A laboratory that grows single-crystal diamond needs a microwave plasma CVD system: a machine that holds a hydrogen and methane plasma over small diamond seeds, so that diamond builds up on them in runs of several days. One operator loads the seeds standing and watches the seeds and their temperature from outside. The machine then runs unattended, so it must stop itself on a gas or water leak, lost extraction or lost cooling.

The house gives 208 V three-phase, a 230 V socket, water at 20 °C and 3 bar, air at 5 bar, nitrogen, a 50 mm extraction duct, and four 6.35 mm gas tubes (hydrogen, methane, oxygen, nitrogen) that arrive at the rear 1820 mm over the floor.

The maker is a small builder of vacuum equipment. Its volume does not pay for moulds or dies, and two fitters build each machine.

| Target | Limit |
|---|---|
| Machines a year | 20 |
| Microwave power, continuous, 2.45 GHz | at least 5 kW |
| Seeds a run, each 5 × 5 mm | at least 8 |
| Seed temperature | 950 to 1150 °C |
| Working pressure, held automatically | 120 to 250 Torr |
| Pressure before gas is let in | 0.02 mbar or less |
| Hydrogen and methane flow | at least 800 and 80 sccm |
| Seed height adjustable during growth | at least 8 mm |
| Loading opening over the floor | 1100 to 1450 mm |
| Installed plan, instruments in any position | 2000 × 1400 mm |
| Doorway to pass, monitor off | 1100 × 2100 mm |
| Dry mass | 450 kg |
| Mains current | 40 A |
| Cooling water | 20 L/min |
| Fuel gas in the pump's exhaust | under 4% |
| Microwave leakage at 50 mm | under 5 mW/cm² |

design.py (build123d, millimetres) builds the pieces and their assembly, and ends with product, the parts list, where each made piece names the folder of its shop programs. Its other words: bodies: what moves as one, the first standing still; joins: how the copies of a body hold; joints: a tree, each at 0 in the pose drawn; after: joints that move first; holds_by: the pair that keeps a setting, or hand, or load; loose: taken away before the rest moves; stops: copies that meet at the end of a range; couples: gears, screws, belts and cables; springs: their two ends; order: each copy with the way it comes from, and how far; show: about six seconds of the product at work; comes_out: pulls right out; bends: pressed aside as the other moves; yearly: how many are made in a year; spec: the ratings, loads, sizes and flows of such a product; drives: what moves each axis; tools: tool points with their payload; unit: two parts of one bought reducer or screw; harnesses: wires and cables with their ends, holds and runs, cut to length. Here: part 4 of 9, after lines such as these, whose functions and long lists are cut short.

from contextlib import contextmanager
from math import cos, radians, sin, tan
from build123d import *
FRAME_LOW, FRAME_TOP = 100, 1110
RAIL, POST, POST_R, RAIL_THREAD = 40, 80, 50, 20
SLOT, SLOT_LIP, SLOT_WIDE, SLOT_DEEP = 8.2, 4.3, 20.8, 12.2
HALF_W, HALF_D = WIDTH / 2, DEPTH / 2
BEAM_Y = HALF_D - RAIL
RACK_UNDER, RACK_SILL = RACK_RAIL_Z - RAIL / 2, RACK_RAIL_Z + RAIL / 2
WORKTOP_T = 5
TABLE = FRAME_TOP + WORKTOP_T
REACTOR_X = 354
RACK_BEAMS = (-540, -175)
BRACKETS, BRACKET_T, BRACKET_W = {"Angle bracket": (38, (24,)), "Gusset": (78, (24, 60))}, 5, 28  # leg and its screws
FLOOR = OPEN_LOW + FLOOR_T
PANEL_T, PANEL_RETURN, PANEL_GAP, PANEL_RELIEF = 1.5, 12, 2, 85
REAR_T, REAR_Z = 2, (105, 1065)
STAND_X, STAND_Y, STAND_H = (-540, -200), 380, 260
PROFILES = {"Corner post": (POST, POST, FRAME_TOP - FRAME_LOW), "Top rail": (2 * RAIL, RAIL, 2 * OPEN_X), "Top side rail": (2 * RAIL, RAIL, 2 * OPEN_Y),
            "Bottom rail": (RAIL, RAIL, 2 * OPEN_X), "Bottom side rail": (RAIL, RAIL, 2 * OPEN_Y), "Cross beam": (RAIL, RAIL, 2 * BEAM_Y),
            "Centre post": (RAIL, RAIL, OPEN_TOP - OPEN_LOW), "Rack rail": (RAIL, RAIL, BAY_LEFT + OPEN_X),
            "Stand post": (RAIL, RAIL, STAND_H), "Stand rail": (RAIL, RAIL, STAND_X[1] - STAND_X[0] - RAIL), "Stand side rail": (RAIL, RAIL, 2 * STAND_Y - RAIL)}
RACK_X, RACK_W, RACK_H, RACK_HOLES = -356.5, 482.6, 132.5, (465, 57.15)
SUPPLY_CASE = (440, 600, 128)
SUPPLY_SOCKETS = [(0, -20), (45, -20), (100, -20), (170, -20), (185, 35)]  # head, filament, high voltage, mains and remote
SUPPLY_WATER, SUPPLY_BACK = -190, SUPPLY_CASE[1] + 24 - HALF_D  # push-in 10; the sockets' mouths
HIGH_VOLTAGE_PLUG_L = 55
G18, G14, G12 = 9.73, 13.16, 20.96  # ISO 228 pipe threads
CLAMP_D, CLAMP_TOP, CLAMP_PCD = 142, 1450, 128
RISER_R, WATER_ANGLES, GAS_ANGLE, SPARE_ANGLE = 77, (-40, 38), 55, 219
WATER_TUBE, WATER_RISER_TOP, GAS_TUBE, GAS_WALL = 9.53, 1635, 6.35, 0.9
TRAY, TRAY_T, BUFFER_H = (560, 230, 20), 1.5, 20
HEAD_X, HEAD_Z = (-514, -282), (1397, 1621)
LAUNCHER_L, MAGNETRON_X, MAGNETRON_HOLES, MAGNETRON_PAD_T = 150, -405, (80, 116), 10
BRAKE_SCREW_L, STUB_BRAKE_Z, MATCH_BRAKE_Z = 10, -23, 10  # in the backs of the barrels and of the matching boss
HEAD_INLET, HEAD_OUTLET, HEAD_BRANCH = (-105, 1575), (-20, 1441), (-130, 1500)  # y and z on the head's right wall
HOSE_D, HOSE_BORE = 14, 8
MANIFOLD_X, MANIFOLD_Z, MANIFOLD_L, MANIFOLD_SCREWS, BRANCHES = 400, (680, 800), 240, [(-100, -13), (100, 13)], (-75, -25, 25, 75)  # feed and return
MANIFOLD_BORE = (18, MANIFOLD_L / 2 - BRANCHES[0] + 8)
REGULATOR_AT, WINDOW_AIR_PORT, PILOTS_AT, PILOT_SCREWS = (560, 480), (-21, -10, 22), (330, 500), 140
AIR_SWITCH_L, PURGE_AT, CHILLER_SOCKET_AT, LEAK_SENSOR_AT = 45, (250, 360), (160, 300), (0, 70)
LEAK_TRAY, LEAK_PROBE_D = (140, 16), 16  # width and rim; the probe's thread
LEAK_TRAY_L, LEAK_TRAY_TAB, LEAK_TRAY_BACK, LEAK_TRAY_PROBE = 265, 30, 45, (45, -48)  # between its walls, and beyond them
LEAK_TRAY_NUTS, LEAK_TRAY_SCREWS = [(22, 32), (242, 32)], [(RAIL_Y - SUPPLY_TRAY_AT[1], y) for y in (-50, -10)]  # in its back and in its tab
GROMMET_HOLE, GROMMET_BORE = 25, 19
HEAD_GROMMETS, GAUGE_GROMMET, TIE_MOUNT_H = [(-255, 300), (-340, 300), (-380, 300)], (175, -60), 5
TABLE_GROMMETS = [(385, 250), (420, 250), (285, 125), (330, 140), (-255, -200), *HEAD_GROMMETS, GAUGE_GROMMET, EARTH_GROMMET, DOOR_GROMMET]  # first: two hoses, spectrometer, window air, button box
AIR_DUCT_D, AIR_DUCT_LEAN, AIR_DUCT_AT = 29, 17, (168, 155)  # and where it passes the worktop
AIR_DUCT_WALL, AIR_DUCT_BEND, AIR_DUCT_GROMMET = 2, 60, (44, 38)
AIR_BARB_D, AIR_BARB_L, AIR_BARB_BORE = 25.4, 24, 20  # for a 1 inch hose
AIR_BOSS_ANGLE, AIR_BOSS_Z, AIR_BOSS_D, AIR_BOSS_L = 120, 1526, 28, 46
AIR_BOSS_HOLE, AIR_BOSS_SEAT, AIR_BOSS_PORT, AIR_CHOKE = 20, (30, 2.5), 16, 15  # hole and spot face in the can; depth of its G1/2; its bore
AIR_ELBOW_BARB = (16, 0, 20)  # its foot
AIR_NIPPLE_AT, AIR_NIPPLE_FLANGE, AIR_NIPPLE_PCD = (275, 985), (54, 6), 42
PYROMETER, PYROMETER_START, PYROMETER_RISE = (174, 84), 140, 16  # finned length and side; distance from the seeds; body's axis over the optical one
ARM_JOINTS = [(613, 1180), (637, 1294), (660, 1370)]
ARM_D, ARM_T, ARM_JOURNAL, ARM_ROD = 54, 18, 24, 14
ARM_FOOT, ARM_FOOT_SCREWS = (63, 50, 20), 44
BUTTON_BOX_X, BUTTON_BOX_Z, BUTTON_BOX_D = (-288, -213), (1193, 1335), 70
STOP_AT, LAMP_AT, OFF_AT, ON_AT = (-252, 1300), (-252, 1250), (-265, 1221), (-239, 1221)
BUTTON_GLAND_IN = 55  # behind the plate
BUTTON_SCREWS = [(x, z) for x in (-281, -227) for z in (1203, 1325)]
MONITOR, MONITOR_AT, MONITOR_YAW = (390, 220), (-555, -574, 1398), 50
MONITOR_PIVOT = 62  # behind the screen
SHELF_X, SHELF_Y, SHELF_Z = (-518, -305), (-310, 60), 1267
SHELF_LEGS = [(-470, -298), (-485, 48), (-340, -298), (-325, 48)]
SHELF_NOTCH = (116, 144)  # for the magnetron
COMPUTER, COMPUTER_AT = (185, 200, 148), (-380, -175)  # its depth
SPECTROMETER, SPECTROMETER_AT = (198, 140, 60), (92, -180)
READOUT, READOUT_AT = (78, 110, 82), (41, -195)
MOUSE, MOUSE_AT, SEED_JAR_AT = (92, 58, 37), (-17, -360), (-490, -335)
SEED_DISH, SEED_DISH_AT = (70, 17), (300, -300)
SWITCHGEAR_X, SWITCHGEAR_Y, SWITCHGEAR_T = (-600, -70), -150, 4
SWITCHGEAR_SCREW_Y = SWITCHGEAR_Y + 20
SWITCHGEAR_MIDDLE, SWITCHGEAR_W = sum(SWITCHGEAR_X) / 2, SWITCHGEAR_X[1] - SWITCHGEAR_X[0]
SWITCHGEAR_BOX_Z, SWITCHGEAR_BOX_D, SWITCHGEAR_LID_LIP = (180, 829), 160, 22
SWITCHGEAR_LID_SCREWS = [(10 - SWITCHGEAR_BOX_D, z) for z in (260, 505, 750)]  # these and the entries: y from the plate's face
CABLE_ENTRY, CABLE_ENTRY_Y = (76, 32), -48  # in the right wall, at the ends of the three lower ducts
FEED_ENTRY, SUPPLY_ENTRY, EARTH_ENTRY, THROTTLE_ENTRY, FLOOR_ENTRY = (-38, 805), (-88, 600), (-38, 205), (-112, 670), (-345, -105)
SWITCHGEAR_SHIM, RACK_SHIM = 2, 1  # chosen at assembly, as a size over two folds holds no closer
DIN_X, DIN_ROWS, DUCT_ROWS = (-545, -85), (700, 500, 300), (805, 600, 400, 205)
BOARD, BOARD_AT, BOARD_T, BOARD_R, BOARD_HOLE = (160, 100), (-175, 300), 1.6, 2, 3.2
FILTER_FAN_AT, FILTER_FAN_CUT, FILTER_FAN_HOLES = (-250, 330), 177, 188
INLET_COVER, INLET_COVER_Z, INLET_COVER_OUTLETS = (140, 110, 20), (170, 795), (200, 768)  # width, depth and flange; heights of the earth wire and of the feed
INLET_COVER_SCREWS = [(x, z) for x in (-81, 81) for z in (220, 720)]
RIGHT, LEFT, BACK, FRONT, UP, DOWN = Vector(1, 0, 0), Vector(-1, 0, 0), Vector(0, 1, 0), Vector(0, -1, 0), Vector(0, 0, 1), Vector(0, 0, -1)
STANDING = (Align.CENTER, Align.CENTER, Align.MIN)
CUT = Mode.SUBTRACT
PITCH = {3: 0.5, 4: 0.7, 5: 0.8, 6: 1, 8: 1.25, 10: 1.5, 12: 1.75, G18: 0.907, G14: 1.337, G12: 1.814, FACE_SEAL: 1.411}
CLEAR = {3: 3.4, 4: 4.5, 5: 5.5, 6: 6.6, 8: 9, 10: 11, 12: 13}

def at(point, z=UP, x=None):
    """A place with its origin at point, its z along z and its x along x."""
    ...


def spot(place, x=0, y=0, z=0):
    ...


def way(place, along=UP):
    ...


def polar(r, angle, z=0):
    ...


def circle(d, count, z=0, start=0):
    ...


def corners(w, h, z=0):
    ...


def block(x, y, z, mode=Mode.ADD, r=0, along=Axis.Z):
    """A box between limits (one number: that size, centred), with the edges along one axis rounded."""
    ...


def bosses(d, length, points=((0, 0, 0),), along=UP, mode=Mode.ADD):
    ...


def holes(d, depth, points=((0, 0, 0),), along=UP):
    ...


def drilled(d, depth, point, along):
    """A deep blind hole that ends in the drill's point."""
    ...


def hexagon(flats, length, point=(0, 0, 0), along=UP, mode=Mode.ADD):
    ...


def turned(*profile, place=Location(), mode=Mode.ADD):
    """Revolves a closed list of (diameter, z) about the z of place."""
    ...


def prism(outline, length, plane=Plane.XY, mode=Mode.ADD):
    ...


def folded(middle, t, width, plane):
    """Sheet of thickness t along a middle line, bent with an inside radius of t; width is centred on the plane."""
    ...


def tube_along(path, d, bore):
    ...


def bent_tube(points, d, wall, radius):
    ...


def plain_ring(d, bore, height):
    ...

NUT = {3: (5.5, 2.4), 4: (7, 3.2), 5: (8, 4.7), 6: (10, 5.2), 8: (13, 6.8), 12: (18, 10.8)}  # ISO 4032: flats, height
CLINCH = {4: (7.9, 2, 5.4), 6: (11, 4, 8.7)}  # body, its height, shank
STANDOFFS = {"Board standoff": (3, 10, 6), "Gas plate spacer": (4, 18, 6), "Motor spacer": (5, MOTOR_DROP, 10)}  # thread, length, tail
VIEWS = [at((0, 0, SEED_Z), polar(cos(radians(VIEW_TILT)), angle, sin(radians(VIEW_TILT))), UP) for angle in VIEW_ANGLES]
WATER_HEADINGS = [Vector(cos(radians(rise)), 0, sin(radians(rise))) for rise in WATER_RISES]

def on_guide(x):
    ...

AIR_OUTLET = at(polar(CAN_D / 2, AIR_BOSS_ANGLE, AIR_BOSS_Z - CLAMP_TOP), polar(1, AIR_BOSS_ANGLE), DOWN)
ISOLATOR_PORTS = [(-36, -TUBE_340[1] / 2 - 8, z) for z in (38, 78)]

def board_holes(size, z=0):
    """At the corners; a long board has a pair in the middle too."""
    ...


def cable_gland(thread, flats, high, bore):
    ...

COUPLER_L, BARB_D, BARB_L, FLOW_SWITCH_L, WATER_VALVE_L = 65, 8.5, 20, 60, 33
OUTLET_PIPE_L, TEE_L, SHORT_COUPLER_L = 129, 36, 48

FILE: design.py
def make_water_manifold():
    """Its branches look along z; its back lies on z = 0."""
    with BuildPart() as bar:
        block(MANIFOLD_L, 40, (0, 40))
        end, branches = [(MANIFOLD_L / 2, 0, 20)], [(x, 0, 40) for x in BRANCHES]
        drilled(*MANIFOLD_BORE, *end, LEFT)
        holes(G12, 16, end, LEFT)
        holes(G12, 24)
        holes(G14, 16, branches, DOWN)
        holes(6, 13, MANIFOLD_SCREWS)
    return bar.part


def make_screw_plug():
    with BuildPart() as plug:
        turned((0, -10), (G12, -10), (G12, 0), (26, 0), (26, 4), (0, 4))
        hexagon(10, 7, (0, 0, 4), DOWN, CUT)
    return plug.part


def screwed_fitting(thread, flats, d, length, bore):
    with BuildPart() as fitting:
        hexagon(flats, 7)
        bosses(thread, 9, along=DOWN)
        bosses(d, length)
        holes(bore, length + 9, [(0, 0, -9)])
    return fitting.part


def make_chiller_barb():
    return screwed_fitting(G12, 24, 16, 40, 13)


def make_hose_barb():
    return screwed_fitting(G14, 17, BARB_D, 7 + BARB_L, 6)


def make_push_in_fitting():
    return screwed_fitting(G14, 17, 16.8, 24, 8)


def inline_water_part(length):
    hexagon(20, length)
    bosses(G14, 9, along=DOWN)
    holes(8, length + 9, [(0, 0, -9)])
    holes(G14, 10, [(0, 0, length)], DOWN)


def make_water_valve():
    with BuildPart() as valve:
        bosses(8, 20, [(0, 0, 14)], BACK)
        block(7, (18, 25), (2, 26), r=3, along=Axis.Y)
        inline_water_part(WATER_VALVE_L)
    return valve.part


def make_flow_switch():
    with BuildPart() as switch:
        block(18, (0, 32), (12, 44), r=3, along=Axis.Y)
        inline_water_part(FLOW_SWITCH_L)
    return switch.part


def make_air_regulator():
    """Hangs on the inside of the panel, z = 0; its inlet passes through."""
    with BuildPart() as regulator:
        block(42, 40, (0, 44), r=3)
        bosses(30, 48, [(0, 20, 22)], BACK)  # knob
        bosses(36, 80, [(0, -20, 22)], FRONT)  # filter bowl
        bosses(38, 16, [(0, 0, 44)])  # gauge
        bosses(14, 22, along=DOWN)
        bosses(13, 18, [(-21, 10, 22)], LEFT)  # to the pilot valves
        holes(G18, 8, [WINDOW_AIR_PORT], RIGHT)
        holes(4, 9, [(-15, 0), (15, 0)])
    return regulator.part


def make_air_flow_switch():
    """Its push-in looks along z, and its lead leaves toward x."""
    with BuildPart() as switch:
        hexagon(15, AIR_SWITCH_L)
        block((0, 20), 12, (14, 38), r=2, along=Axis.X)
        bosses(G18, 6, along=DOWN)
        holes(4, AIR_SWITCH_L + 6, [(0, 0, -6)])
    return switch.part


def make_leak_sensor():
    """Its flat head seals on a tray's floor, on z = 0, and is wet under 2 of water; its M8 socket points down."""
    with BuildPart() as probe:
        turned((0, -24), (8, -24), (8, -16), (LEAK_PROBE_D, -16), (LEAK_PROBE_D, 0), (23, 0), (21, 1.5), (0, 1.5))
    return probe.part


def make_leak_tray():
    """One hangs by its back under the manifolds and over the pilot valves; one is screwed down by its tab under the supply's water joints."""
    (width, rim), t, length = LEAK_TRAY, TRAY_T, LEAK_TRAY_L + LEAK_TRAY_TAB
    with BuildPart() as tray:
        side = (width - t) / 2
        folded([(-side, rim), (-side, t / 2), (side, t / 2), (side, LEAK_TRAY_BACK)], t, length, Plane.YZ.offset(length / 2))
        holes(CLINCH[4][2], t, [(x, width / 2, z) for x, z in LEAK_TRAY_NUTS], FRONT)
        holes(CLEAR[6], t, LEAK_TRAY_SCREWS)
        holes(LEAK_PROBE_D + 0.5, t, [LEAK_TRAY_PROBE])
    return tray.part


def make_leak_tray_end():
    with BuildPart() as wall:
        block(LEAK_TRAY[0] - 2 * TRAY_T, (TRAY_T, LEAK_TRAY[1]), (0, TRAY_T))
        fillet(wall.edges().filter_by(Axis.Z).group_by(Axis.Y)[0], TRAY_T)
    return wall.part


def make_chiller_socket():
    with BuildPart() as socket:
        turned((0, -14), (16, -14), (16, 0), (12, 0), (12, 16), (9, 16), (9, 6), (0, 6))
        hexagon(20, 4)
    return socket.part


def make_pilot_valves():
    with BuildPart() as bank:
        block(PILOT_SCREWS + 14, 40, (0, 18), r=2)
        with GridLocations(16, 1, 8, 1):
            block(15, (-18, 46), (18, 44))
            bosses(9, 12, [(0, -8, 44)])
        bosses(13, 18, [(PILOT_SCREWS / 2 + 7, 0, 10)], RIGHT)
        holes(4, 9, [(-PILOT_SCREWS / 2, 0), (PILOT_SCREWS / 2, 0)])
    return bank.part


def make_air_elbow():
    x, _, z = AIR_ELBOW_BARB
    with BuildPart() as elbow:
        bosses(G12, 12, along=DOWN)
        hexagon(27, z - x)
        block(2 * x, 2 * x, (z - x, z + x), r=8, along=Axis.X)
        bosses(AIR_BARB_D, AIR_BARB_L, [AIR_ELBOW_BARB], RIGHT)
        holes(AIR_CHOKE, z + 12, [(0, 0, z)], DOWN)
        holes(AIR_BARB_BORE, x + AIR_BARB_L + 10, [(-10, 0, z)], RIGHT)
    return elbow.part


def make_air_outlet_nipple():
    """Its flange lies on the panel's inner face, z = 0; each end takes a hose of 25."""
    (d, t), barb = AIR_NIPPLE_FLANGE, AIR_BARB_D
    outer, inner = -REAR_T - AIR_BARB_L - 6, t + AIR_BARB_L
    with BuildPart() as nipple:
        turned((AIR_BARB_BORE, outer), (barb - 2, outer), (barb, outer + 3), (barb, 0), (d, 0), (d, t), (barb, t), (barb, inner - 3), (barb - 2, inner), (AIR_BARB_BORE, inner))
        holes(4, t, circle(AIR_NIPPLE_PCD, 2))
    return nipple.part


def branch_mouth(k, returning):
    return at((MANIFOLD_X + BRANCHES[k], BEAM_Y - (FLOW_SWITCH_L if returning else WATER_VALVE_L), MANIFOLD_Z[returning]), FRONT)


RISER_ENDS = [at(Vector(REACTOR_X, 0) + polar(RISER_R, angle, WATER_RISER_TOP) + heading * 16, heading, UP) for angle, heading in zip(WATER_ANGLES, WATER_HEADINGS)]
TEE_X = HEAD_X[1] + OUTLET_PIPE_L
HEAD_COUPLERS = [at((HEAD_X[1] + 7, *HEAD_INLET), RIGHT, UP), at((TEE_X + TEE_L, *HEAD_OUTLET), RIGHT, UP)]
HOSES = {
    "Head feed hose": (HEAD_COUPLERS[0] * Pos(0, 0, SHORT_COUPLER_L), [(-130, -105, 1543), (-70, -102, 1490), (-15, -90, 1430), (28, -70, 1372), (44, -50, 1315), (28, -20, 1255), (-25, 30, 1190),
                       (-78, 62, 1115), (-105, 70, 1010), (-95, 80, 850), (-20, 105, 700), (140, 140, 655), (285, 200, 672)], branch_mouth(0, False) * Pos(0, 0, 7)),
    "Head return hose": (HEAD_COUPLERS[1] * Pos(0, 0, SHORT_COUPLER_L), [(-2, -18, 1425), (32, -8, 1372), (46, 5, 1315), (32, 30, 1245), (-18, 68, 1178), (-70, 92, 1115), (-92, 102, 1010),
                         (-55, 120, 880), (70, 145, 805), (270, 190, 797)], branch_mouth(0, True) * Pos(0, 0, 7)),
    "Jacket return hose": (RISER_ENDS[0] * Pos(0, 0, COUPLER_L), [(565, -45, 1652), (606, -28, 1605), (620, 5, 1545), (618, 65, 1495), (588, 145, 1452), (520, 215, 1405), (450, 245, 1345), (422, 250, 1240),
                           (*TABLE_GROMMETS[1], 1150), (*TABLE_GROMMETS[1], 1070), (400, 245, 930), (378, 265, 822)], branch_mouth(1, True) * Pos(0, 0, 7)),
    "Jacket feed hose": (RISER_ENDS[1] * Pos(0, 0, COUPLER_L), [(558, 52, 1622), (592, 72, 1580), (606, 115, 1525), (594, 182, 1468), (525, 255, 1410), (440, 275, 1350), (392, 256, 1245),
                         (*TABLE_GROMMETS[0], 1150), (*TABLE_GROMMETS[0], 1070), (372, 220, 900), (372, 225, 750), (375, 285, 686)], branch_mouth(1, False) * Pos(0, 0, 7)),
}
ISOLATOR_ELBOWS = [at(spot(on_guide(HEAD_X[1]), *port), DOWN, polar(1, angle)) for port, angle in zip(ISOLATOR_PORTS, (-55, 13))]
ELBOW_SEATS = [elbow * at((9, 0, 34), RIGHT) for elbow in ISOLATOR_ELBOWS]
LOAD_TUBES = {
    "Load feed tube": (at((HEAD_X[1] + 8, *HEAD_BRANCH), RIGHT), [(-220, -103, 1500)], ELBOW_SEATS[0]),
    "Load return tube": (ELBOW_SEATS[1], [(-148, -23, 1490)], at((TEE_X + TEE_L / 2, HEAD_OUTLET[0], HEAD_OUTLET[1] + 8))),
}
AIR_BOSS = Pos(REACTOR_X, 0, CLAMP_TOP) * AIR_OUTLET * Pos(0, 0, -AIR_BOSS_SEAT[1])
AIR_ELBOW = AIR_BOSS * Location((0, 0, AIR_BOSS_L), AIR_DUCT_LEAN)
AIR_NIPPLE = at((AIR_NIPPLE_AT[0], HALF_D, AIR_NIPPLE_AT[1]), FRONT)
AIR_DUCT_ENDS = (AIR_ELBOW * at(AIR_ELBOW_BARB, RIGHT, UP), AIR_NIPPLE * Pos(0, 0, AIR_NIPPLE_FLANGE[1]))


def water_hose(start, points, end, d=HOSE_D, bore=HOSE_BORE, straight=BARB_L + 2):
    first, last = spot(start, z=straight), spot(end, z=straight)
    with BuildPart() as hose:
        with BuildLine() as path:
            Line(start.position, first)
            Spline(first, *points, last, tangents=(way(start), -way(end)), tangent_scalars=(1, 1))
            Line(last, end.position)
        tube_along(path.wire(), d, bore)
    return hose.part


def make_air_duct():
    """From the elbow it slants down through the worktop, and turns to the rear below it."""
    start, end = AIR_DUCT_ENDS
    high, crossing = spot(start, z=2 * AIR_BARB_L), Vector(*AIR_DUCT_AT, FRAME_TOP + WORKTOP_T / 2)
    low, rear = crossing + (crossing - high).normalized() * 100, spot(end, z=205)
    return bent_tube([start.position, high, low, rear, end.position], AIR_DUCT_D, AIR_DUCT_WALL, AIR_DUCT_BEND)


def make_load_feed_tube():
    return water_hose(*LOAD_TUBES["Load feed tube"], 8, 5, 15)


def make_load_return_tube():
    return water_hose(*LOAD_TUBES["Load return tube"], 8, 5, 15)


def make_head_feed_hose():
    return water_hose(*HOSES["Head feed hose"])


def make_head_return_hose():
    return water_hose(*HOSES["Head return hose"])


def make_jacket_return_hose():
    return water_hose(*HOSES["Jacket return hose"])


def make_jacket_feed_hose():
    return water_hose(*HOSES["Jacket feed hose"])


# ======== Pyrometer and its arm

PYROMETER_AT = Pos(REACTOR_X, 0) * VIEWS[0] * Pos(PYROMETER_RISE, 0, PYROMETER_START)
PIVOTS = [Vector(x, 0, z) for x, z in ARM_JOINTS]
WRIST = (PYROMETER_AT.inverse() * Pos(PIVOTS[2])).position  # the last joint, seen from the pyrometer
SADDLE_T, SADDLE_SCREWS = 8, (126, 192)
ARM_FLAT = ARM_D / 2 - 2  # where a rod's shoulder bears
SPIGOT_D, SPIGOT_L, SPIGOT_PLAY, ROD_SEAT_DEPTH, ARM_PIN = 12, 12, 0.02, 16, 4


def make_pyrometer_case():
    length, side = PYROMETER
    with BuildPart() as case:
        block(side - 5, side - 5, (10, 10 + length), r=12)
        with Locations(*[(0, 0, 10 + k * (length - 6) / 21) for k in range(22)]):
            block(side, side, (0, 6), r=14)  # cooling ribs
        for s in (-1, 1):
            block(26, (s * (side / 2 - 4), s * side), (0, 2 * length), CUT)
        block((-side / 2, 5 - side / 2), 30, (SADDLE_SCREWS[0] - 12, 10 + length))  # foot
        holes(5, 9, [(-side / 2, 0, SADDLE_SCREWS[0])], RIGHT)
    return case.part


def make_pyrometer_side_strip():
    length, side = PYROMETER
    with BuildPart() as strip:
        block(26, (side / 2 - 4, side / 2 - 1), (10, 10 + length))
    return strip.part


def make_pyrometer_lens_cap():
    side = PYROMETER[1]
    with BuildPart() as cap:
        block(side - 2, side - 2, (0, 10), r=13)
        chamfer(cap.edges().group_by(Axis.Z)[0], 4)
        holes(26, 6, [(-PYROMETER_RISE, 0)])
    return cap.part


PYROMETER_PLUG = Vector(-28, 0, PYROMETER[0] + 56)


def make_pyrometer_rear_cap():
    length, side = PYROMETER
    end = length + 26
    with BuildPart() as cap:
        block(side, side, (10 + length, end), r=14)
        turned((0, 0), (54, 0), (54, 24), (48, 28), (24, 28), (24, 22), (0, 22), place=Pos(15, 0, end))  # eyepiece
        plug = PYROMETER_PLUG.Z - end
        turned((0, 0), (22, 0), (22, 18), (15, 20), (15, plug), (0, plug), place=Pos(PYROMETER_PLUG.X, 0, end))
        holes(5, 9, [(-side / 2, 0, SADDLE_SCREWS[1])], RIGHT)
    return cap.part


def make_arm_saddle():
    """Lies under the pyrometer; x runs along it."""
    with BuildPart() as saddle:
        block((SADDLE_SCREWS[0] - 14, SADDLE_SCREWS[1] + 40), 30, (0, SADDLE_T), r=8)
        holes(CLEAR[5], SADDLE_T, [(x, 0) for x in SADDLE_SCREWS])
        holes(SPIGOT_D, SADDLE_T, [(WRIST.Z, 0)])
        holes(ARM_PIN, 30, [(WRIST.Z, 15, SADDLE_T / 2)], FRONT)
    return saddle.part


def make_arm_foot():
    length, width, high = ARM_FOOT
    with BuildPart() as foot:
        block(length, width, (0, high), r=5)
        holes(SPIGOT_D, high)
        holes(ARM_PIN, width, [(0, width / 2, high - SPIGOT_L / 2)], FRONT)
        holes(6, 15, [(-ARM_FOOT_SCREWS / 2, 0), (ARM_FOOT_SCREWS / 2, 0)])
    return foot.part


ARM_RODS = (PIVOTS[0].Z - ARM_FLAT - TABLE - ARM_FOOT[2], (PIVOTS[1] - PIVOTS[0]).length - 2 * ARM_FLAT, (PIVOTS[2] - PIVOTS[1]).length - 2 * ARM_FLAT,
            -WRIST.X - PYROMETER[1] / 2 - SADDLE_T - ARM_FLAT)  # between their shoulders


def arm_rod(length, end=SPIGOT_L, pin=SPIGOT_L / 2):
    """Cross pins keep the joints at its two ends parallel."""
    d, low, top = SPIGOT_D - SPIGOT_PLAY, -SPIGOT_L, length + end
    with BuildPart() as rod:
        turned((0, low), (d - 1, low), (d, low + 0.5), (d, 0), (ARM_ROD, 0), (ARM_ROD, length), (d, length), (d, top - 0.5), (d - 1, top), (0, top))
        holes(ARM_PIN, ARM_ROD, [(0, ARM_ROD / 2, z) for z in (low / 2, length + pin)], FRONT)
    return rod.part

def make_arm_post():
    return arm_rod(ARM_RODS[0])


def make_arm_lower_rod():
    return arm_rod(ARM_RODS[1])


def make_arm_upper_rod():
    return arm_rod(ARM_RODS[2])


def make_arm_neck():
    return arm_rod(ARM_RODS[3], SADDLE_T - 0.5, SADDLE_T / 2)


def rod_seat():
    block((ARM_FLAT, ARM_D), ARM_D, ARM_T, CUT)
    holes(SPIGOT_D, ROD_SEAT_DEPTH, [(ARM_FLAT, 0, 0)], LEFT)
    holes(ARM_PIN, ARM_T, [(ARM_FLAT - SPIGOT_L / 2, 0, -ARM_T / 2)])


KNOB_ANGLE = 100  # from the rod of the wrist's ring
ARM_EARS = (34, 44, 10)  # of a slit ring: from the journal's axis to the knob's and to their ends; from the slit's middle to their faces


def arm_ring_body(bore):
    half = ARM_T / 2 - 0.05
    turned((bore, -half), (ARM_D - 3, -half), (ARM_D, 1.5 - half), (ARM_D, half - 1.5), (ARM_D - 3, half), (bore, half))


def make_arm_clamp_ring():
    """Its knob draws the ears together, so that it grips the journal all round. It is drawn closed; open, it has 0.06 of play."""
    knob, reach, face = ARM_EARS
    with BuildPart() as ring:
        arm_ring_body(ARM_JOURNAL - 0.06)
        block((-reach, -20), 2 * face, ARM_T - 0.1, r=3)
        rod_seat()
        block((-reach, 0), 1.5, ARM_T, CUT)
        holes(CLEAR[8], face, [(-knob, -face, 0)], BACK)
        holes(8, face, [(-knob, 0, 0)], BACK)
    return ring.part


def make_arm_ring():
    with BuildPart() as ring:
        arm_ring_body(ARM_JOURNAL)
        rod_seat()
        holes(8, ARM_D, along=polar(1, KNOB_ANGLE))
    return ring.part


def make_arm_hub():
    half, journal = ARM_T / 2, ARM_JOURNAL - 0.06
    with BuildPart() as hub:
        turned((0, -half), (ARM_D - 6, -half), (ARM_D, 3 - half), (ARM_D, half), (journal, half), (journal, 3 * half), (0, 3 * half))
        rod_seat()
        holes(6, 14, [(0, 0, 3 * half)], DOWN)
    return hub.part


def make_arm_pin():
    return plain_ring(ARM_PIN, 2.4, ARM_T - 2)  # ISO 8752


def make_arm_washer():
    return plain_ring(30, 6.4, 2)


def make_star_knob(length):
    with BuildPart() as knob:
        turned((0, -length), (8, -length), (8, 0), (14, 0), (18, 13), (40, 16), (40, 23), (34, 26), (0, 26))
        holes(17, 26, circle(44, 5))
    return knob.part


# ======== Operator's side

BUTTON_FACE = -STAND_Y - RAIL / 2
BUTTON_BOX_RIGHT, BUTTON_BOX_SCREWS = STAND_X[1] - RAIL / 2, (1240, 1290)
BUTTON_HOLES = {STOP_AT: 22.3, LAMP_AT: 16.2, OFF_AT: 19.2, ON_AT: 19.2}


def make_button_plate():
    with BuildPart() as plate:
        block(BUTTON_BOX_X, BUTTON_BOX_Z, (0, 2), r=2)
        holes(CLEAR[4], 2, BUTTON_SCREWS)
        for point, d in BUTTON_HOLES.items():
            holes(d, 2, [point])
    return plate.part


def make_button_box():
    left, (low, top) = BUTTON_BOX_X[0], BUTTON_BOX_Z
    with BuildPart() as box:
        block((left, BUTTON_BOX_RIGHT), BUTTON_BOX_Z, (-BUTTON_BOX_D, 0), r=3)
        block((left + 2, BUTTON_BOX_RIGHT - 2), (low + 14, top - 14), (2 - BUTTON_BOX_D, 0), CUT)
        block((left + 12, BUTTON_BOX_RIGHT - 12), (low + 2, top - 2), (2 - BUTTON_BOX_D, 0), CUT)
        holes(4, 12, BUTTON_SCREWS, DOWN)
        holes(CLEAR[6], 2, [(BUTTON_BOX_RIGHT, z, -RAIL / 2) for z in BUTTON_BOX_SCREWS], LEFT)
        holes(20, 2, [(STOP_AT[0], low, -BUTTON_GLAND_IN)], BACK)
    return box.part


def make_stop_button_collar():
    with BuildPart() as collar:
        turned((0, -12), (22, -12), (22, 0), (29.5, 0), (29.5, 11), (0, 11))
    return collar.part


def make_stop_button_head():
    with BuildPart() as head:
        turned((0, 11), (20, 11), (20, 19), (35, 21), (35, 32), (0, 34))
        fillet(head.edges().filter_by(GeomType.CIRCLE).sort_by(Axis.Z)[-1], 4)
    return head.part


def make_button_gland():
    return cable_gland(20, 24, 15, 10.9)


def make_stop_button_contacts():
    with BuildPart() as contacts:
        block(30, 40, (-46, -2), r=3)
        holes(22, 11, [(0, 0, -2)], DOWN)
    return contacts.part


def panel_button(d, bezel):
    with BuildPart() as button:
        turned((0, -32), (d - 3, -32), (d - 3, -14), (d, -14), (d, 0), (bezel, 0), (bezel, 7), (bezel - 4, 8), (bezel - 4, 11), (bezel - 8, 12), (0, 12))
    return button.part


def make_off_button():
    return panel_button(19, 24)


def make_on_button():
    return panel_button(19, 24)


def make_buzzer_lamp():
    return panel_button(16, 20)


def make_button_nut():
    return plain_ring(24, 19, 5)


def make_lamp_nut():
    return plain_ring(21, 16, 5)


SCREEN = at(MONITOR_AT, polar(1, MONITOR_YAW - 90), polar(1, MONITOR_YAW))
SWIVEL = spot(SCREEN, z=-MONITOR_PIVOT)
MONITOR_ARM_SCREWS = (1262, 1350)


def make_monitor():
    w, h = MONITOR
    with BuildPart() as monitor:
        block(w, h, (-12, 0), r=4)
        block(w - 90, h - 60, (-34, -12), r=20)
        block(w - 14, (20 - h / 2, h / 2 - 7), (-1.5, 0), CUT)  # screen
        block(44, (7 - h / 2, 12 - h / 2), (0, 0.6), r=2)  # keys
        holes(4, 9, corners(75, 75, -34))  # VESA 75
    return monitor.part


def make_monitor_swivel():
    with BuildPart() as head:
        block(92, 92, (-37, -34), r=8)
        holes(CLEAR[4], 3, corners(75, 75, -37))
        block(26, 40, (-MONITOR_PIVOT, -37))
        bosses(26, 40, [(0, -20, -MONITOR_PIVOT)], BACK)
        holes(12, 40, [(0, -20, -MONITOR_PIVOT)], BACK)
    return head.part


def make_monitor_arm():
    """Its origin lies on the post's face, level with the middle of the screen."""
    reach = SWIVEL - Vector(STAND_X[0], BUTTON_FACE, SWIVEL.Z)
    low = MONITOR_ARM_SCREWS[0] - 14 - SWIVEL.Z
    with BuildPart() as arm:
        prism([(-8, low), (8, low), (18, low + 50), (18, low + 120), (-18, low + 120), (-18, low + 50)], 6, Plane.XZ)
        start, end = Vector(0, -6, low + 50), reach + DOWN * 38
        bosses(24, (end - start).length + 6, [start - (end - start).normalized() * 6], end - start)
        block(60, (0, 20), (low, 0), CUT)
        bosses(30, 36, [reach + DOWN * 56])
        bosses(12, 40, [reach + DOWN * 20])
        bosses(20, 4, [reach + UP * 20])
        holes(CLEAR[6], 6, [(0, 0, z - SWIVEL.Z) for z in MONITOR_ARM_SCREWS], FRONT)
    return arm.part


def make_keyboard_shelf():
    with BuildPart() as shelf:
        block(SHELF_X, SHELF_Y, (0, 3), r=6)
        holes(CLEAR[4], 3, SHELF_LEGS)
        with Locations((MAGNETRON_X, 0)):
            block(*SHELF_NOTCH, (0, 3), CUT, r=8)
    return shelf.part


def make_shelf_leg():
    with BuildPart() as leg:
        bosses(10, SHELF_Z - TABLE)
        holes(4, 12)
        holes(4, 12, [(0, 0, SHELF_Z - TABLE)], DOWN)
    return leg.part


def make_keyboard():
    with BuildPart() as keyboard:
        block(150, 300, (0, 18), r=6)
        with GridLocations(22, 22, 6, 13):
            Box(18, 18, 26, align=STANDING)
    return keyboard.part


def make_computer():
    w, d, h = COMPUTER
    with BuildPart() as case:
        block(w, d, (4, h), r=4, along=Axis.Y)
        bosses(18, 4, corners(w - 40, d - 50))
        holes(7, 3, [(x, -d / 2, h - 24) for x in (-68, -48, -28)], BACK)
        with Locations((-68, 0, 16), (-46, 0, 16)):
            block(14, (-d / 2, 8 - d / 2), 6, CUT)
    return case.part


def make_spectrometer():
    w, d, h = SPECTROMETER
    with BuildPart() as case:
        block(w, d, (3, h), r=4, along=Axis.Y)
        bosses(14, 3, corners(w - 30, d - 30))
    return case.part


def make_spectrometer_socket():
    with BuildPart() as socket:
        turned((0, 0), (19, 0), (19, 3), (14, 3), (14, 10), (8, 10), (8, 2), (0, 2))
    return socket.part


def make_spectrometer_jack():
    return plain_ring(9, 4, 7)


def make_readout():
    w, d, h = READOUT
    with BuildPart() as case:
        block(w, d, (0, h), r=2, along=Axis.Y)
        block(w - 10, (-d / 2, 1 - d / 2), (5, h - 4), CUT)
    return case.part


def face_plate(w, h, t):
    with BuildPart() as plate:
        block(w, h, (0, t), r=1)
    return plate.part


def make_readout_digits():
    return face_plate(58, 20, 0.8)


def make_readout_screen():
    return face_plate(48, 15, 0.8)


def make_readout_key():
    return face_plate(12, 5, 2)


def make_mouse():
    length, width, high = MOUSE
    with BuildPart() as mouse:
        for z, scale, shift in ((0, 0.96, 0), (0.2, 1, 0), (0.55, 0.85, 3), (0.85, 0.55, 6), (1, 0.18, 7)):
            with BuildSketch(Plane.XY.offset(z * high)):
                with Locations((shift, 0)):
                    Ellipse(scale * length / 2, scale * width / 2)
        loft()
        bosses(20, 7, [(-24, -3.5, 20)], BACK)  # wheel
    return mouse.part


def make_seed_jar():
    with BuildPart() as jar:
        turned((0, 0), (54, 0), (56, 58), (52, 58), (50, 3), (0, 3))
    return jar.part


def make_seed_dish():
    d, high = SEED_DISH
    with BuildPart() as dish:
        turned((0, 0), (d, 0), (d, high), (d - 4, high), (d - 4, 2), (0, 2))
        fillet(dish.edges().filter_by(GeomType.CIRCLE).sort_by(Axis.Z)[0], 2)
    return dish.part


# ======== Microwave supply

def make_microwave_supply():
    w, d, h = SUPPLY_CASE
    with BuildPart() as supply:
        block(RACK_W, RACK_H, (0, 4), r=2)
        block(w, h, (-d, 0))
        block((-196, 184), (-42, 32), (3.4, 4), CUT, r=4)  # keypad field
        holes(7, 4, corners(*RACK_HOLES))
        bosses(16, 24, [(SUPPLY_WATER, y, -d) for y in (-20, 20)], DOWN)  # water
        bosses(26, 24, [(x, y, -d) for x, y in SUPPLY_SOCKETS], DOWN)
        holes(110, 3, [(-80, 0, -d)])  # fan
    return supply.part


def make_high_voltage_plug():
    with BuildPart() as plug:
        turned((0, 0), (34, 0), (34, 16), (28, 18), (28, HIGH_VOLTAGE_PLUG_L - 10), (14, HIGH_VOLTAGE_PLUG_L), (0, HIGH_VOLTAGE_PLUG_L))
    return plug.part


def make_supply_handle_post():
    with BuildPart() as post:
        block(13, 13, (0, 42), r=4)
    return post.part


def make_supply_handle_grip():
    with BuildPart() as grip:
        block(14, 73, (28, 42), r=5, along=Axis.Y)
    return grip.part


def make_supply_display():
    return face_plate(92, 50, 1.5)


def make_supply_key():
    return face_plate(10, 13, 2)


def make_supply_knob():
    with BuildPart() as knob:
        turned((0, 0), (28, 0), (26, 16), (23, 18), (0, 18))
    return knob.part


def make_supply_switch_plate():
    with BuildPart() as plate:
        block(50, 52, (0, 6), r=4)
    return plate.part


def make_supply_switch():
    with BuildPart() as knob:
        bosses(30, 8)
        block((-17, 21), 9, (0, 24), r=4)
    return knob.part


# ======== Switchgear

# piece: what is bought, grams, width, height, depth from the rail's face, screw terminals above and below, their pitch, height of the nose, depth of the shoulders
RAIL_DEVICES = {
    "Generator breaker": ("circuit breaker 3-pole C32 400 V, with busbar clamps", 204, 53.4, 85, 68, 3, 17.8, 45, 44),
    "Branch breaker": ("circuit breaker 2-pole C6 400 V, with busbar clamps", 136, 35.6, 85, 68, 2, 17.8, 45, 44),
    "Generator contactor": ("contactor 3-pole 65 A with mirror contact, coil 24 V DC 7 W", 556, 55, 114, 130, 3, 17.8, 68.4, 91),
    "Pump contactor": ("contactor 3-pole 9 A, coil 24 V DC 4 W", 130, 45, 58, 73, 3, 11, 34.8, 51.1),
    "Control supply": ("rail power supply 24 V 10 A 240 W, current limited", 750, 60, 125, 113, 3, 10, 110, 100),
    "Safety relay": ("safety relay, two channels, two outputs, feedback loop, pluggable terminals, 24 V", 260, 45, 100, 115, 0, 0, 64, 95),
    "Guard relay": ("safety input module for twelve guards, with signal contacts, pluggable terminals, 24 V 3 W", 300, 67.5, 100, 70, 0, 0, 64, 58),
    "Logic controller": ("compact logic controller for rail, pluggable terminals, 24 V 12 W", 520, 130, 100, 70, 0, 0, 64, 58),
    "Digital module": ("digital module for the controller, 16 in, 16 out, pluggable terminals, 24 V", 310, 70, 100, 70, 0, 0, 64, 58),
    "Analogue module": ("analogue module for the controller, 4 in, 4 out, pluggable terminals, 24 V", 220, 45, 100, 70, 0, 0, 64, 58),
    "Stepper driver": ("stepper driver for rail, 24 V 3 A", 200, 30, 100, 80, 0, 0, 64, 62),
    "Lift relay": ("coupling relay, two force-guided contacts in series, 6 A, pluggable terminals, coil 24 V DC 0.7 W", 150, 30, 100, 70, 0, 0, 64, 58),
    "Power terminal": ("rail terminal 10 mm2 57 A", 14, 10.2, 47.7, 42, 1, 10.2, 33.4, 31.5),
    "Electronic fuse": ("electronic circuit breaker 24 V, four channels of 2 A and one of 6 A", 110, 52, 47.7, 42, 10, 5.2, 33.4, 31.5),
    "Signal terminals": ("row of 10 rail terminals 2.5 mm2 24 A, bridged", 73, 52, 47.7, 42, 10, 5.2, 33.4, 31.5),
}
DIN_LENGTHS = (DIN_X[1] - DIN_X[0], DIN_X[1] - DIN_X[0], 260)
RAIL_DEVICE_BACK, TERMINAL_SUNK = 2.7, 9  # over the plate; under a device's shoulders
BREAKERS, BUSBAR_Z = ["Generator breaker"] + 3 * ["Branch breaker"], 14  # side by side under one comb, which has clamps of its own behind those for wires
DUCT, DUCT_PITCH, DUCT_GAPS = (40, 60), 20, (-506, -451, -396)
UPRIGHT_DUCT_X = DIN_X[0] - DUCT[0] / 2 - 2
EARTH_BAR_AT, EARTH_WAYS, EARTH_PITCH, EARTH_BAR_SCREWS = (-185, 300), 18, 10, (-95, 95)  # behind the plate


def rail_screws(length):
    return (15, length / 2, length - 15)


def rail_foot(width):
    """Snaps over the flanges of a top-hat rail 35 x 7.5, EN 60715."""
    block(width, 33.4, (0, 5.5), CUT)
    block(width, 35.2, (3.8, 4.9), CUT)


def make_rail_device(name):
    _, _, w, h, d, poles, pitch, nose, shoulder = RAIL_DEVICES[name]
    with BuildPart() as device:
        block(w, h, (0, shoulder + 5.5))
        block(w, nose, (0, d + 5.5))
        rail_foot(w)
        if poles:
            with Locations((0, 0, shoulder - TERMINAL_SUNK)), GridLocations(pitch, h, poles, 2):
                Box(0.65 * pitch, 16, 8, mode=CUT)
            with Locations((0, 0, shoulder + 5.5)), GridLocations(pitch, (h + nose) / 2, poles, 2):
                Cylinder(min(0.3 * pitch, 2.8), 8, mode=CUT)  # over the screws
        if name in BREAKERS:
            with Locations((0, h / 2, BUSBAR_Z)), GridLocations(pitch, 1, poles, 1):
                Box(4.4, 22, 1.5, mode=CUT)
    return device.part


def make_comb_busbar():
    """Lies on the breakers, from x = 0; its pins take L1, L2 and L3 in turn."""
    poles, pitch = sum(RAIL_DEVICES[name][5] for name in BREAKERS), RAIL_DEVICES[BREAKERS[0]][6]
    with BuildPart() as comb:
        block((0, poles * pitch), (0, 14), 16)
        with Locations((poles * pitch / 2, -5)), GridLocations(pitch, 1, poles, 1):
            Box(4, 10, 1.5)
    return comb.part


def make_rail_end_stop():
    with BuildPart() as stop:
        block(10, 44, (0, 34))
        rail_foot(10)
        holes(4, 34)  # for the blade that frees the claw
    return stop.part


def din_rail(length):
    with BuildPart() as rail:
        half = [(13.5, 0), (13.5, 6.5), (17.5, 6.5), (17.5, 7.5), (12.5, 7.5), (12.5, 1)]
        prism(half + [(-y, z) for y, z in half[::-1]], length, Plane.YZ)
        holes(CLEAR[4], 1, [(x, 0) for x in rail_screws(length)])
    return rail.part


def make_long_din_rail():
    return din_rail(DIN_LENGTHS[0])


def make_short_din_rail():
    return din_rail(DIN_LENGTHS[2])


UPRIGHT_DUCT_L = DUCT_ROWS[0] - DUCT_ROWS[-1] + DUCT[0]


def wiring_duct(length, gaps):
    """gaps: where fingers are broken out for the heavy wires."""
    w, h = DUCT
    with BuildPart() as duct:
        block((0, length), w, (0, h))
        block((0, length), w - 3, (2, h), CUT)
        for wide, places in ((12, range(DUCT_PITCH, length, DUCT_PITCH)), (28, gaps)):
            with Locations(*[(x, 0, 14) for x in places]):
                Box(wide, w, h, align=STANDING, mode=CUT)
        holes(CLEAR[4], 2, [(x, 0) for x in rail_screws(length)[::2]])
    return duct.part


def make_wiring_duct():
    return wiring_duct(DIN_LENGTHS[0], [x - DIN_X[0] for x in DUCT_GAPS])


def make_upright_duct():
    return wiring_duct(UPRIGHT_DUCT_L, [z - DUCT_ROWS[-1] + DUCT[0] / 2 for z in DUCT_ROWS])


def switchgear_screws():
    """x and z of the screws of the rails, and of the ducts."""
    rails = [(DIN_X[0] + x, z) for z, length in zip(DIN_ROWS, DIN_LENGTHS) for x in rail_screws(length)]
    ducts = [(DIN_X[0] + x, z) for z in DUCT_ROWS for x in rail_screws(DIN_LENGTHS[0])[::2]]
    return rails, ducts + [(UPRIGHT_DUCT_X, DUCT_ROWS[-1] - DUCT[0] / 2 + z) for z in rail_screws(UPRIGHT_DUCT_L)[::2]]


def make_switchgear_plate():
    t, top = SWITCHGEAR_T, RACK_UNDER - SWITCHGEAR_SHIM
    rails, ducts = switchgear_screws()
    with BuildPart() as plate:
        folded([(40, FLOOR + t / 2), (t / 2, FLOOR + t / 2), (t / 2, top - t / 2), (40, top - t / 2)], t, SWITCHGEAR_X[1] - SWITCHGEAR_X[0], Plane.YZ.offset(sum(SWITCHGEAR_X) / 2))
        holes(CLEAR[6], RACK_UNDER, [(x, SWITCHGEAR_SCREW_Y - SWITCHGEAR_Y) for x in RACK_BEAMS])
        holes(4, t, [(x, 0, z) for x, z in rails + ducts + [(EARTH_BAR_AT[0] + x, EARTH_BAR_AT[1]) for x in EARTH_BAR_SCREWS]], BACK)
        holes(3, t, [(BOARD_AT[0] + p.X, 0, BOARD_AT[1] + p.Y) for p in board_holes(BOARD)], BACK)
    return plate.part


def make_switchgear_box():
    """Left wall and roof round the switchgear; its origin is on the plate's face, under its middle, on the floor."""
    t, (low, top), half = PANEL_T, SWITCHGEAR_BOX_Z, SWITCHGEAR_W / 2
    with BuildPart() as box:
        folded([(t / 2 - half, low + t), (t / 2 - half, top - t / 2), (half, top - t / 2)], t, SWITCHGEAR_BOX_D, Plane.XZ.offset(SWITCHGEAR_BOX_D / 2))
        holes(GROMMET_HOLE, t, [(-half, *p) for p in (FEED_ENTRY, SUPPLY_ENTRY, EARTH_ENTRY)], RIGHT)
        holes(CLINCH[4][2], t, [(-half, *p) for p in SWITCHGEAR_LID_SCREWS], RIGHT)
    return box.part


def make_switchgear_box_floor():
    """With the right wall; its origin is the box's."""
    t, (low, top), half = PANEL_T, SWITCHGEAR_BOX_Z, SWITCHGEAR_W / 2
    with BuildPart() as floor:
        folded([(-half, low + t / 2), (half - t / 2, low + t / 2), (half - t / 2, top - t)], t, SWITCHGEAR_BOX_D, Plane.XZ.offset(SWITCHGEAR_BOX_D / 2))
        holes(GROMMET_HOLE, t, [(half, *THROTTLE_ENTRY)], LEFT)
        holes(CLINCH[4][2], t, [(half, *p) for p in SWITCHGEAR_LID_SCREWS], LEFT)
        with Locations(*[(half, CABLE_ENTRY_Y, z) for z in DUCT_ROWS[1:]]):
            block((-t, 0), *CABLE_ENTRY, CUT, r=8, along=Axis.X)
        holes(GROMMET_HOLE, t, [(FLOOR_ENTRY[0] - SWITCHGEAR_MIDDLE, FLOOR_ENTRY[1], low)])
    return floor.part


def make_switchgear_lid():
    """Its six screws take a key. Its origin is the box's."""
    t, (low, top) = PANEL_T, SWITCHGEAR_BOX_Z
    side, front, lip = (SWITCHGEAR_W + t) / 2, -SWITCHGEAR_BOX_D - t / 2, SWITCHGEAR_LID_LIP - SWITCHGEAR_BOX_D
    with BuildPart() as lid:
        folded([(-side, lip), (-side, front - t), (side, front - t), (side, lip)], t, top - low, Plane.XY.offset((low + top) / 2))
        holes(CLEAR[5], 2 * SWITCHGEAR_W, [(-SWITCHGEAR_W, *p) for p in SWITCHGEAR_LID_SCREWS], RIGHT)
    return lid.part


def make_cable_entry():
    w, h = CABLE_ENTRY
    with BuildPart() as ring:
        block(w + 6, h + 6, (PANEL_T, PANEL_T + 2), r=11)
        block(w, h, (0, PANEL_T), r=8)
        block(w + 3, h + 3, (-2, 0), r=9.5)
        block(w - 6, h - 6, 10, CUT, r=5)
    return ring.part


def make_inlet_cover():
    """Shuts in the mains cores and the main switch, against hands and water; its origin is on the panel, under the switch, on the floor."""
    t, (w, deep, flange), (low, top) = PANEL_T, INLET_COVER, INLET_COVER_Z
    half = [(w / 2 + flange, -t / 2), ((w - t) / 2, -t / 2), ((w - t) / 2, t / 2 - deep)]
    with BuildPart() as cover:
        folded(half + [(-x, y) for x, y in half[::-1]], t, top - low, Plane.XY.offset((low + top) / 2))
        holes(CLINCH[4][2], t, [(x, 0, z) for x, z in INLET_COVER_SCREWS], FRONT)
        holes(GROMMET_HOLE, t, [(0, -deep, z) for z in INLET_COVER_OUTLETS], BACK)
    return cover.part


def make_inlet_cover_end():
    with BuildPart() as wall:
        block(INLET_COVER[0], (-INLET_COVER[1], 0), (0, PANEL_T))
        fillet(wall.edges().filter_by(Axis.Z).group_by(Axis.Y)[0], 2 * PANEL_T)
    return wall.part


def make_earth_bar():
    with BuildPart() as bar:
        block(2 * EARTH_BAR_SCREWS[1] + 12, 9, (0, 10))
        ways = [((k - (EARTH_WAYS - 1) / 2) * EARTH_PITCH, -5, 5) for k in range(EARTH_WAYS)]
        holes(5.2, 10, ways, BACK)
        bosses(6, 3, [(x, 0, 10) for x, _, _ in ways])
        holes(CLEAR[4], 10, [(x, 0) for x in EARTH_BAR_SCREWS])
    return bar.part


def make_filter_fan():
    with BuildPart() as fan:
        block(204, 204, (0, 6), r=6)
        block(172, 172, (6, 24), r=6)
        with GridLocations(1, 18, 1, 9):
            block(156, 10, (12, 24), CUT)
        block(FILTER_FAN_CUT - 1, FILTER_FAN_CUT - 1, (-40, 0), r=4)
        block(120, 120, (-105, -40), r=6)
        holes(115, 117, [(0, 0, 12)], DOWN)
        bosses(50, 40, [(0, 0, -105)])
        block(118, 6, (-105, -101))
        holes(CLEAR[4], 6, corners(FILTER_FAN_HOLES, FILTER_FAN_HOLES))
    return fan.part


def make_mains_gland():
    return cable_gland(32, 36, 35, 16.6)


def make_mains_gland_nut():
    with BuildPart() as nut:
        hexagon(41, 7)
        holes(32, 7)
    return nut.part


def make_main_switch_handle():
    with BuildPart() as handle:
        block(64, 64, (0, 8), r=5)
        bosses(48, 16)
        block(12, 52, (8, 36), r=5)
        bosses(22, 14, along=DOWN)
    return handle.part


def make_main_switch_contacts():
    with BuildPart() as contacts:
        block(60, 70, (-82, -REAR_T), r=4)
        holes(22, 13, [(0, 0, -REAR_T)], DOWN)
    return contacts.part


def make_earth_stud():
    """The ring terminal lies under the nut."""
    with BuildPart() as post:
        turned((0, 0), (12, 0), (12, 3), (6, 3), (6, 13), (0, 13))
        hexagon(*NUT[6], (0, 0, 4.5))
    return post.part


def make_frame_earth_stud():
    post = make_earth_stud()
    with BuildPart() as screwed:
        add(post)
        bosses(6, 11, along=DOWN)
    return screwed.part


def make_earth_tab():
    """Its blade, 6.3 x 0.8, points to -y."""
    with BuildPart() as tab:
        block(6.3, (0, 9), (0, 0.8))
        block(6.3, (0, 0.8), (0, 5.4))
        block(6.3, (-10, 0.8), (4.6, 5.4))
    return tab.part


def slot_barbs(deep):
    """A stem that snaps behind the lips of a slot along x."""
    block(15, SLOT - 0.2, (-deep, 0))
    prism([(-SLOT / 2 - 0.5, -SLOT_LIP), (0.1 - SLOT / 2, -7), (SLOT / 2 - 0.1, -7), (SLOT / 2 + 0.5, -SLOT_LIP)], 15, Plane.YZ.offset(-7.5))


def make_slot_clip():
    with BuildPart() as clip:
        block(15, SLOT + 4, (0, 1))
        slot_barbs(10)
        holes(5.5, 15, [(-7.5, 0, -5.5)], RIGHT)
        block(15, 4, (-10, -5.5), CUT)
    return clip.part


def make_tie_mount():
    with BuildPart() as mount:
        block(20, 20, (0, 1.5), r=2)
        block(10, 7, (0, TIE_MOUNT_H))
        block(6, 7, (1.5, 3.5), CUT)
    return mount.part


def make_slot_tie_mount():
    base = make_tie_mount()
    with BuildPart() as mount:
        add(base)
        slot_barbs(7)
        block(15, 5.6, (-7, 0), CUT)
    return mount.part


# ======== Parts list, places and order of assembly

PIECES, PLACES, BODIES, JOINS, STEPS = {}, {}, {"frame": []}, [], [[]]
STEEL, STEEL_L, STEEL_GAS, ALLOY, PROFILE, SHEET = "stainless steel 304", "stainless steel 304L", "stainless steel 316L", "aluminium 6061-T6", "aluminium 6063-T6", "aluminium 5052-H32"
UNDER_RAILS = 2 * RAIL + 2  # what goes under the worktop passes below the top rails
DUCK = [DOWN * UNDER_RAILS]
FASTENERS = {"Cap screw": "ISO4762", "Button screw": "ISO7380", "Countersunk screw": "ISO10642", "Set screw": "ISO4026", "Nut": "ISO4032", "Thin nut": "ISO4035", "Lock nut": "ISO7040", "Clinch nut": "CLINCH"}


def made(name, material, finish, **more):
    PIECES[name] = {"folder": name.lower().replace(" ", "_"), "material": material, "finish": finish, **more}
    return name


def bought(name, unit, material, finish, grams, **more):
    PIECES[name] = {"bought": unit, "material": material, "finish": finish, "grams": grams, **more}
    return name


def tapped(d, depth, points=((0, 0, 0),), along=UP, pitch=None, male=False):
    return [{"male": male, "d": d, "pitch": pitch or PITCH[d], "from": Vector(p), "to": Vector(p) + along * depth} for p in points]


def threaded(d, length, points=((0, 0, 0),), along=UP, pitch=None):
    return tapped(d, length, points, along, pitch, True)


def put(name, *places, body=None):
    """Records copies of a piece, and gives their names."""
    known = PLACES.setdefault(name, [])
    names = [f"{name}-{len(known) + k + 1}" for k in range(len(places))]
    known += places
    if body:
        BODIES.setdefault(body, []).extend(names)
    return names


def step(names, side=UP, travel=60, then=(), **more):
    """The next step of the order: these copies come from that side; then lists further moves outward."""
    if then:
        more["path"] = [[round(v, 3) for v in move] for move in (Vector(side) * travel, *then)]
    straight = {} if "path" in more or "in_place" in more or not any("put" in s for s in STEPS[-1]) else {"from": [round(v, 5) for v in side], "travel": travel}
    STEPS[-1].append({"put": list(names), **straight, **more})
    return names


def fit(name, *places, side=None, travel=60, body=None, **more):
    """Records copies and fits them, each along its own z unless a side is given."""
    names, sides = put(name, *places, body=body), {}
    for copy, place in zip(names, places):
        sides.setdefault(tuple(round(v, 5) + 0 for v in (way(place) if side is None else side)), []).append(copy)
    for along, alike in sides.items():
        step(alike, along, travel, **more)
    return names


def fit_unit(names, place, side=None, travel=60, body=None, **more):
    """The parts of one bought unit, which share an origin."""
    return step([put(name, place, body=body)[0] for name in names], way(place) if side is None else side, travel, **more)


@contextmanager
def group(name, side=UP, travel=60, **more):
    """What is built aside, and then fitted as one."""
    STEPS.append([])
    yield
    steps = STEPS.pop()
    STEPS[-1].append({"group": name, "steps": steps})
    step(["@" + name], side, travel, **more)


def join(how, names, *others):
    JOINS.extend([name, other, how] for name in names for other in others)
    return names


def fastener(kind, size):
    PIECES[f"{kind} {size}"] = {"bought": f"{FASTENERS[kind]} {size}", "finish": "stainless"}
    return f"{kind} {size}"


def screws(kind, d, length, points, face=UP, on=Location(), body=None, clear=2, then=()):
    """clear: how far the tip starts from its hole."""
    return [fit(fastener(kind + " screw", f"M{d}x{length}"), on * at(p, face), travel=length + clear, body=body, then=then)[0] for p in points]


def brake_screws(*tips, body=None):
    name = bought("Brake screw", "set screw with nylon tip M4 x 10, socket 2", "steel", "blackened steel", 0.6, threads=threaded(4, BRAKE_SCREW_L - 1, [(0, 0, 1)]))
    fit(name, *tips, travel=BRAKE_SCREW_L + 2, body=body)


def nuts(d, points, face=UP, on=Location(), body=None, kind="Nut", travel=12):
    return [fit(fastener(kind, f"M{d}"), on * at(p, face), travel=travel, body=body)[0] for p in points]


def standoffs(name, grams):
    d, length, tail = STANDOFFS[name]
    return bought(name, f"hexagon standoff M{d} x {length}, male to female", "brass", "nickel", grams, threads=threaded(d, tail, along=DOWN) + tapped(d, 2 * d + 1, [(0, 0, length)], DOWN))


def o_ring(bore, cord, place, body=None, **more):
    name = f"O ring {bore}x{cord}"
    PIECES[name] = {"bought": f"ORING {bore}x{cord}", "material": "rubber FKM", "finish": "black rubber"}
    return fit(name, place, travel=20, body=body, **more)


def dowel(d, length, place, side, body=None):
    PIECES[f"Dowel {d}x{length}"] = {"bought": f"ISO2338 {d}x{length}", "finish": "stainless"}
    return fit(f"Dowel {d}x{length}", place, side=side, travel=length + 2, body=body)


def profile_under(seat):
    for name, (w, h, length) in PROFILES.items():
        for k, place in enumerate(PLACES.get(name, ()), 1):
            x, y, z = spot(place.inverse() * seat, z=-SLOT_LIP)
            if abs(x) < w / 2 and abs(y) < h / 2 and 0 < z < length:
                return f"{name}-{k}"


def hammer_nuts(seats, clear=2, then=()):
    """Each drops into its slot and turns a quarter; its spring clip keeps it there, upright or overhead, until the screw comes. A seat lies on the profile's face, with x along the slot."""
    bought("Hammer nut", "hammer nut with spring clip for profile 40, slot 8, M6, steel", "steel", "zinc steel", 4.8, threads=tapped(6, 7.2, [(0, 0, -5)]))
    for seat in seats:
        nut = fit("Hammer nut", seat * Pos(0, 0, -SLOT_LIP), travel=SLOT_DEEP + clear, then=then, turn={"at": seat.position, "axis": way(seat), "angle": 90})
        join("clamp", nut, profile_under(seat))  # its screw draws it against the slot's lips


@contextmanager
def bolted_to_slots(seats, kind, grip, length, clear=2, then=()):
    """Hammer nuts first, then what the block fits, then its M6 screws."""
    hammer_nuts(seats, clear, then)
    yield
    for seat in seats:
        screws(kind, 6, length, [(0, 0, grip)], UP, seat, clear=clear, then=then)


def copies(name, piece):
    return [place * piece for place in PLACES[name]]


def bracket(name, corner, first, second):
    """In the corner between two profiles, with its legs along first and second."""
    corner, (leg, screws) = Vector(corner), BRACKETS[name]
    bought(name, f"angle bracket {leg} x {leg} x {BRACKET_W} for profile 40, die-cast", "aluminium", "aluminium", {38: 32, 78: 100}[leg])
    with bolted_to_slots([at(corner + along * s, face, along) for s in screws for along, face in ((first, second), (second, first))], "Cap", BRACKET_T, 16, leg - 14):
        fit(name, at(corner, second, first), side=(first + second).normalized(), travel=20)
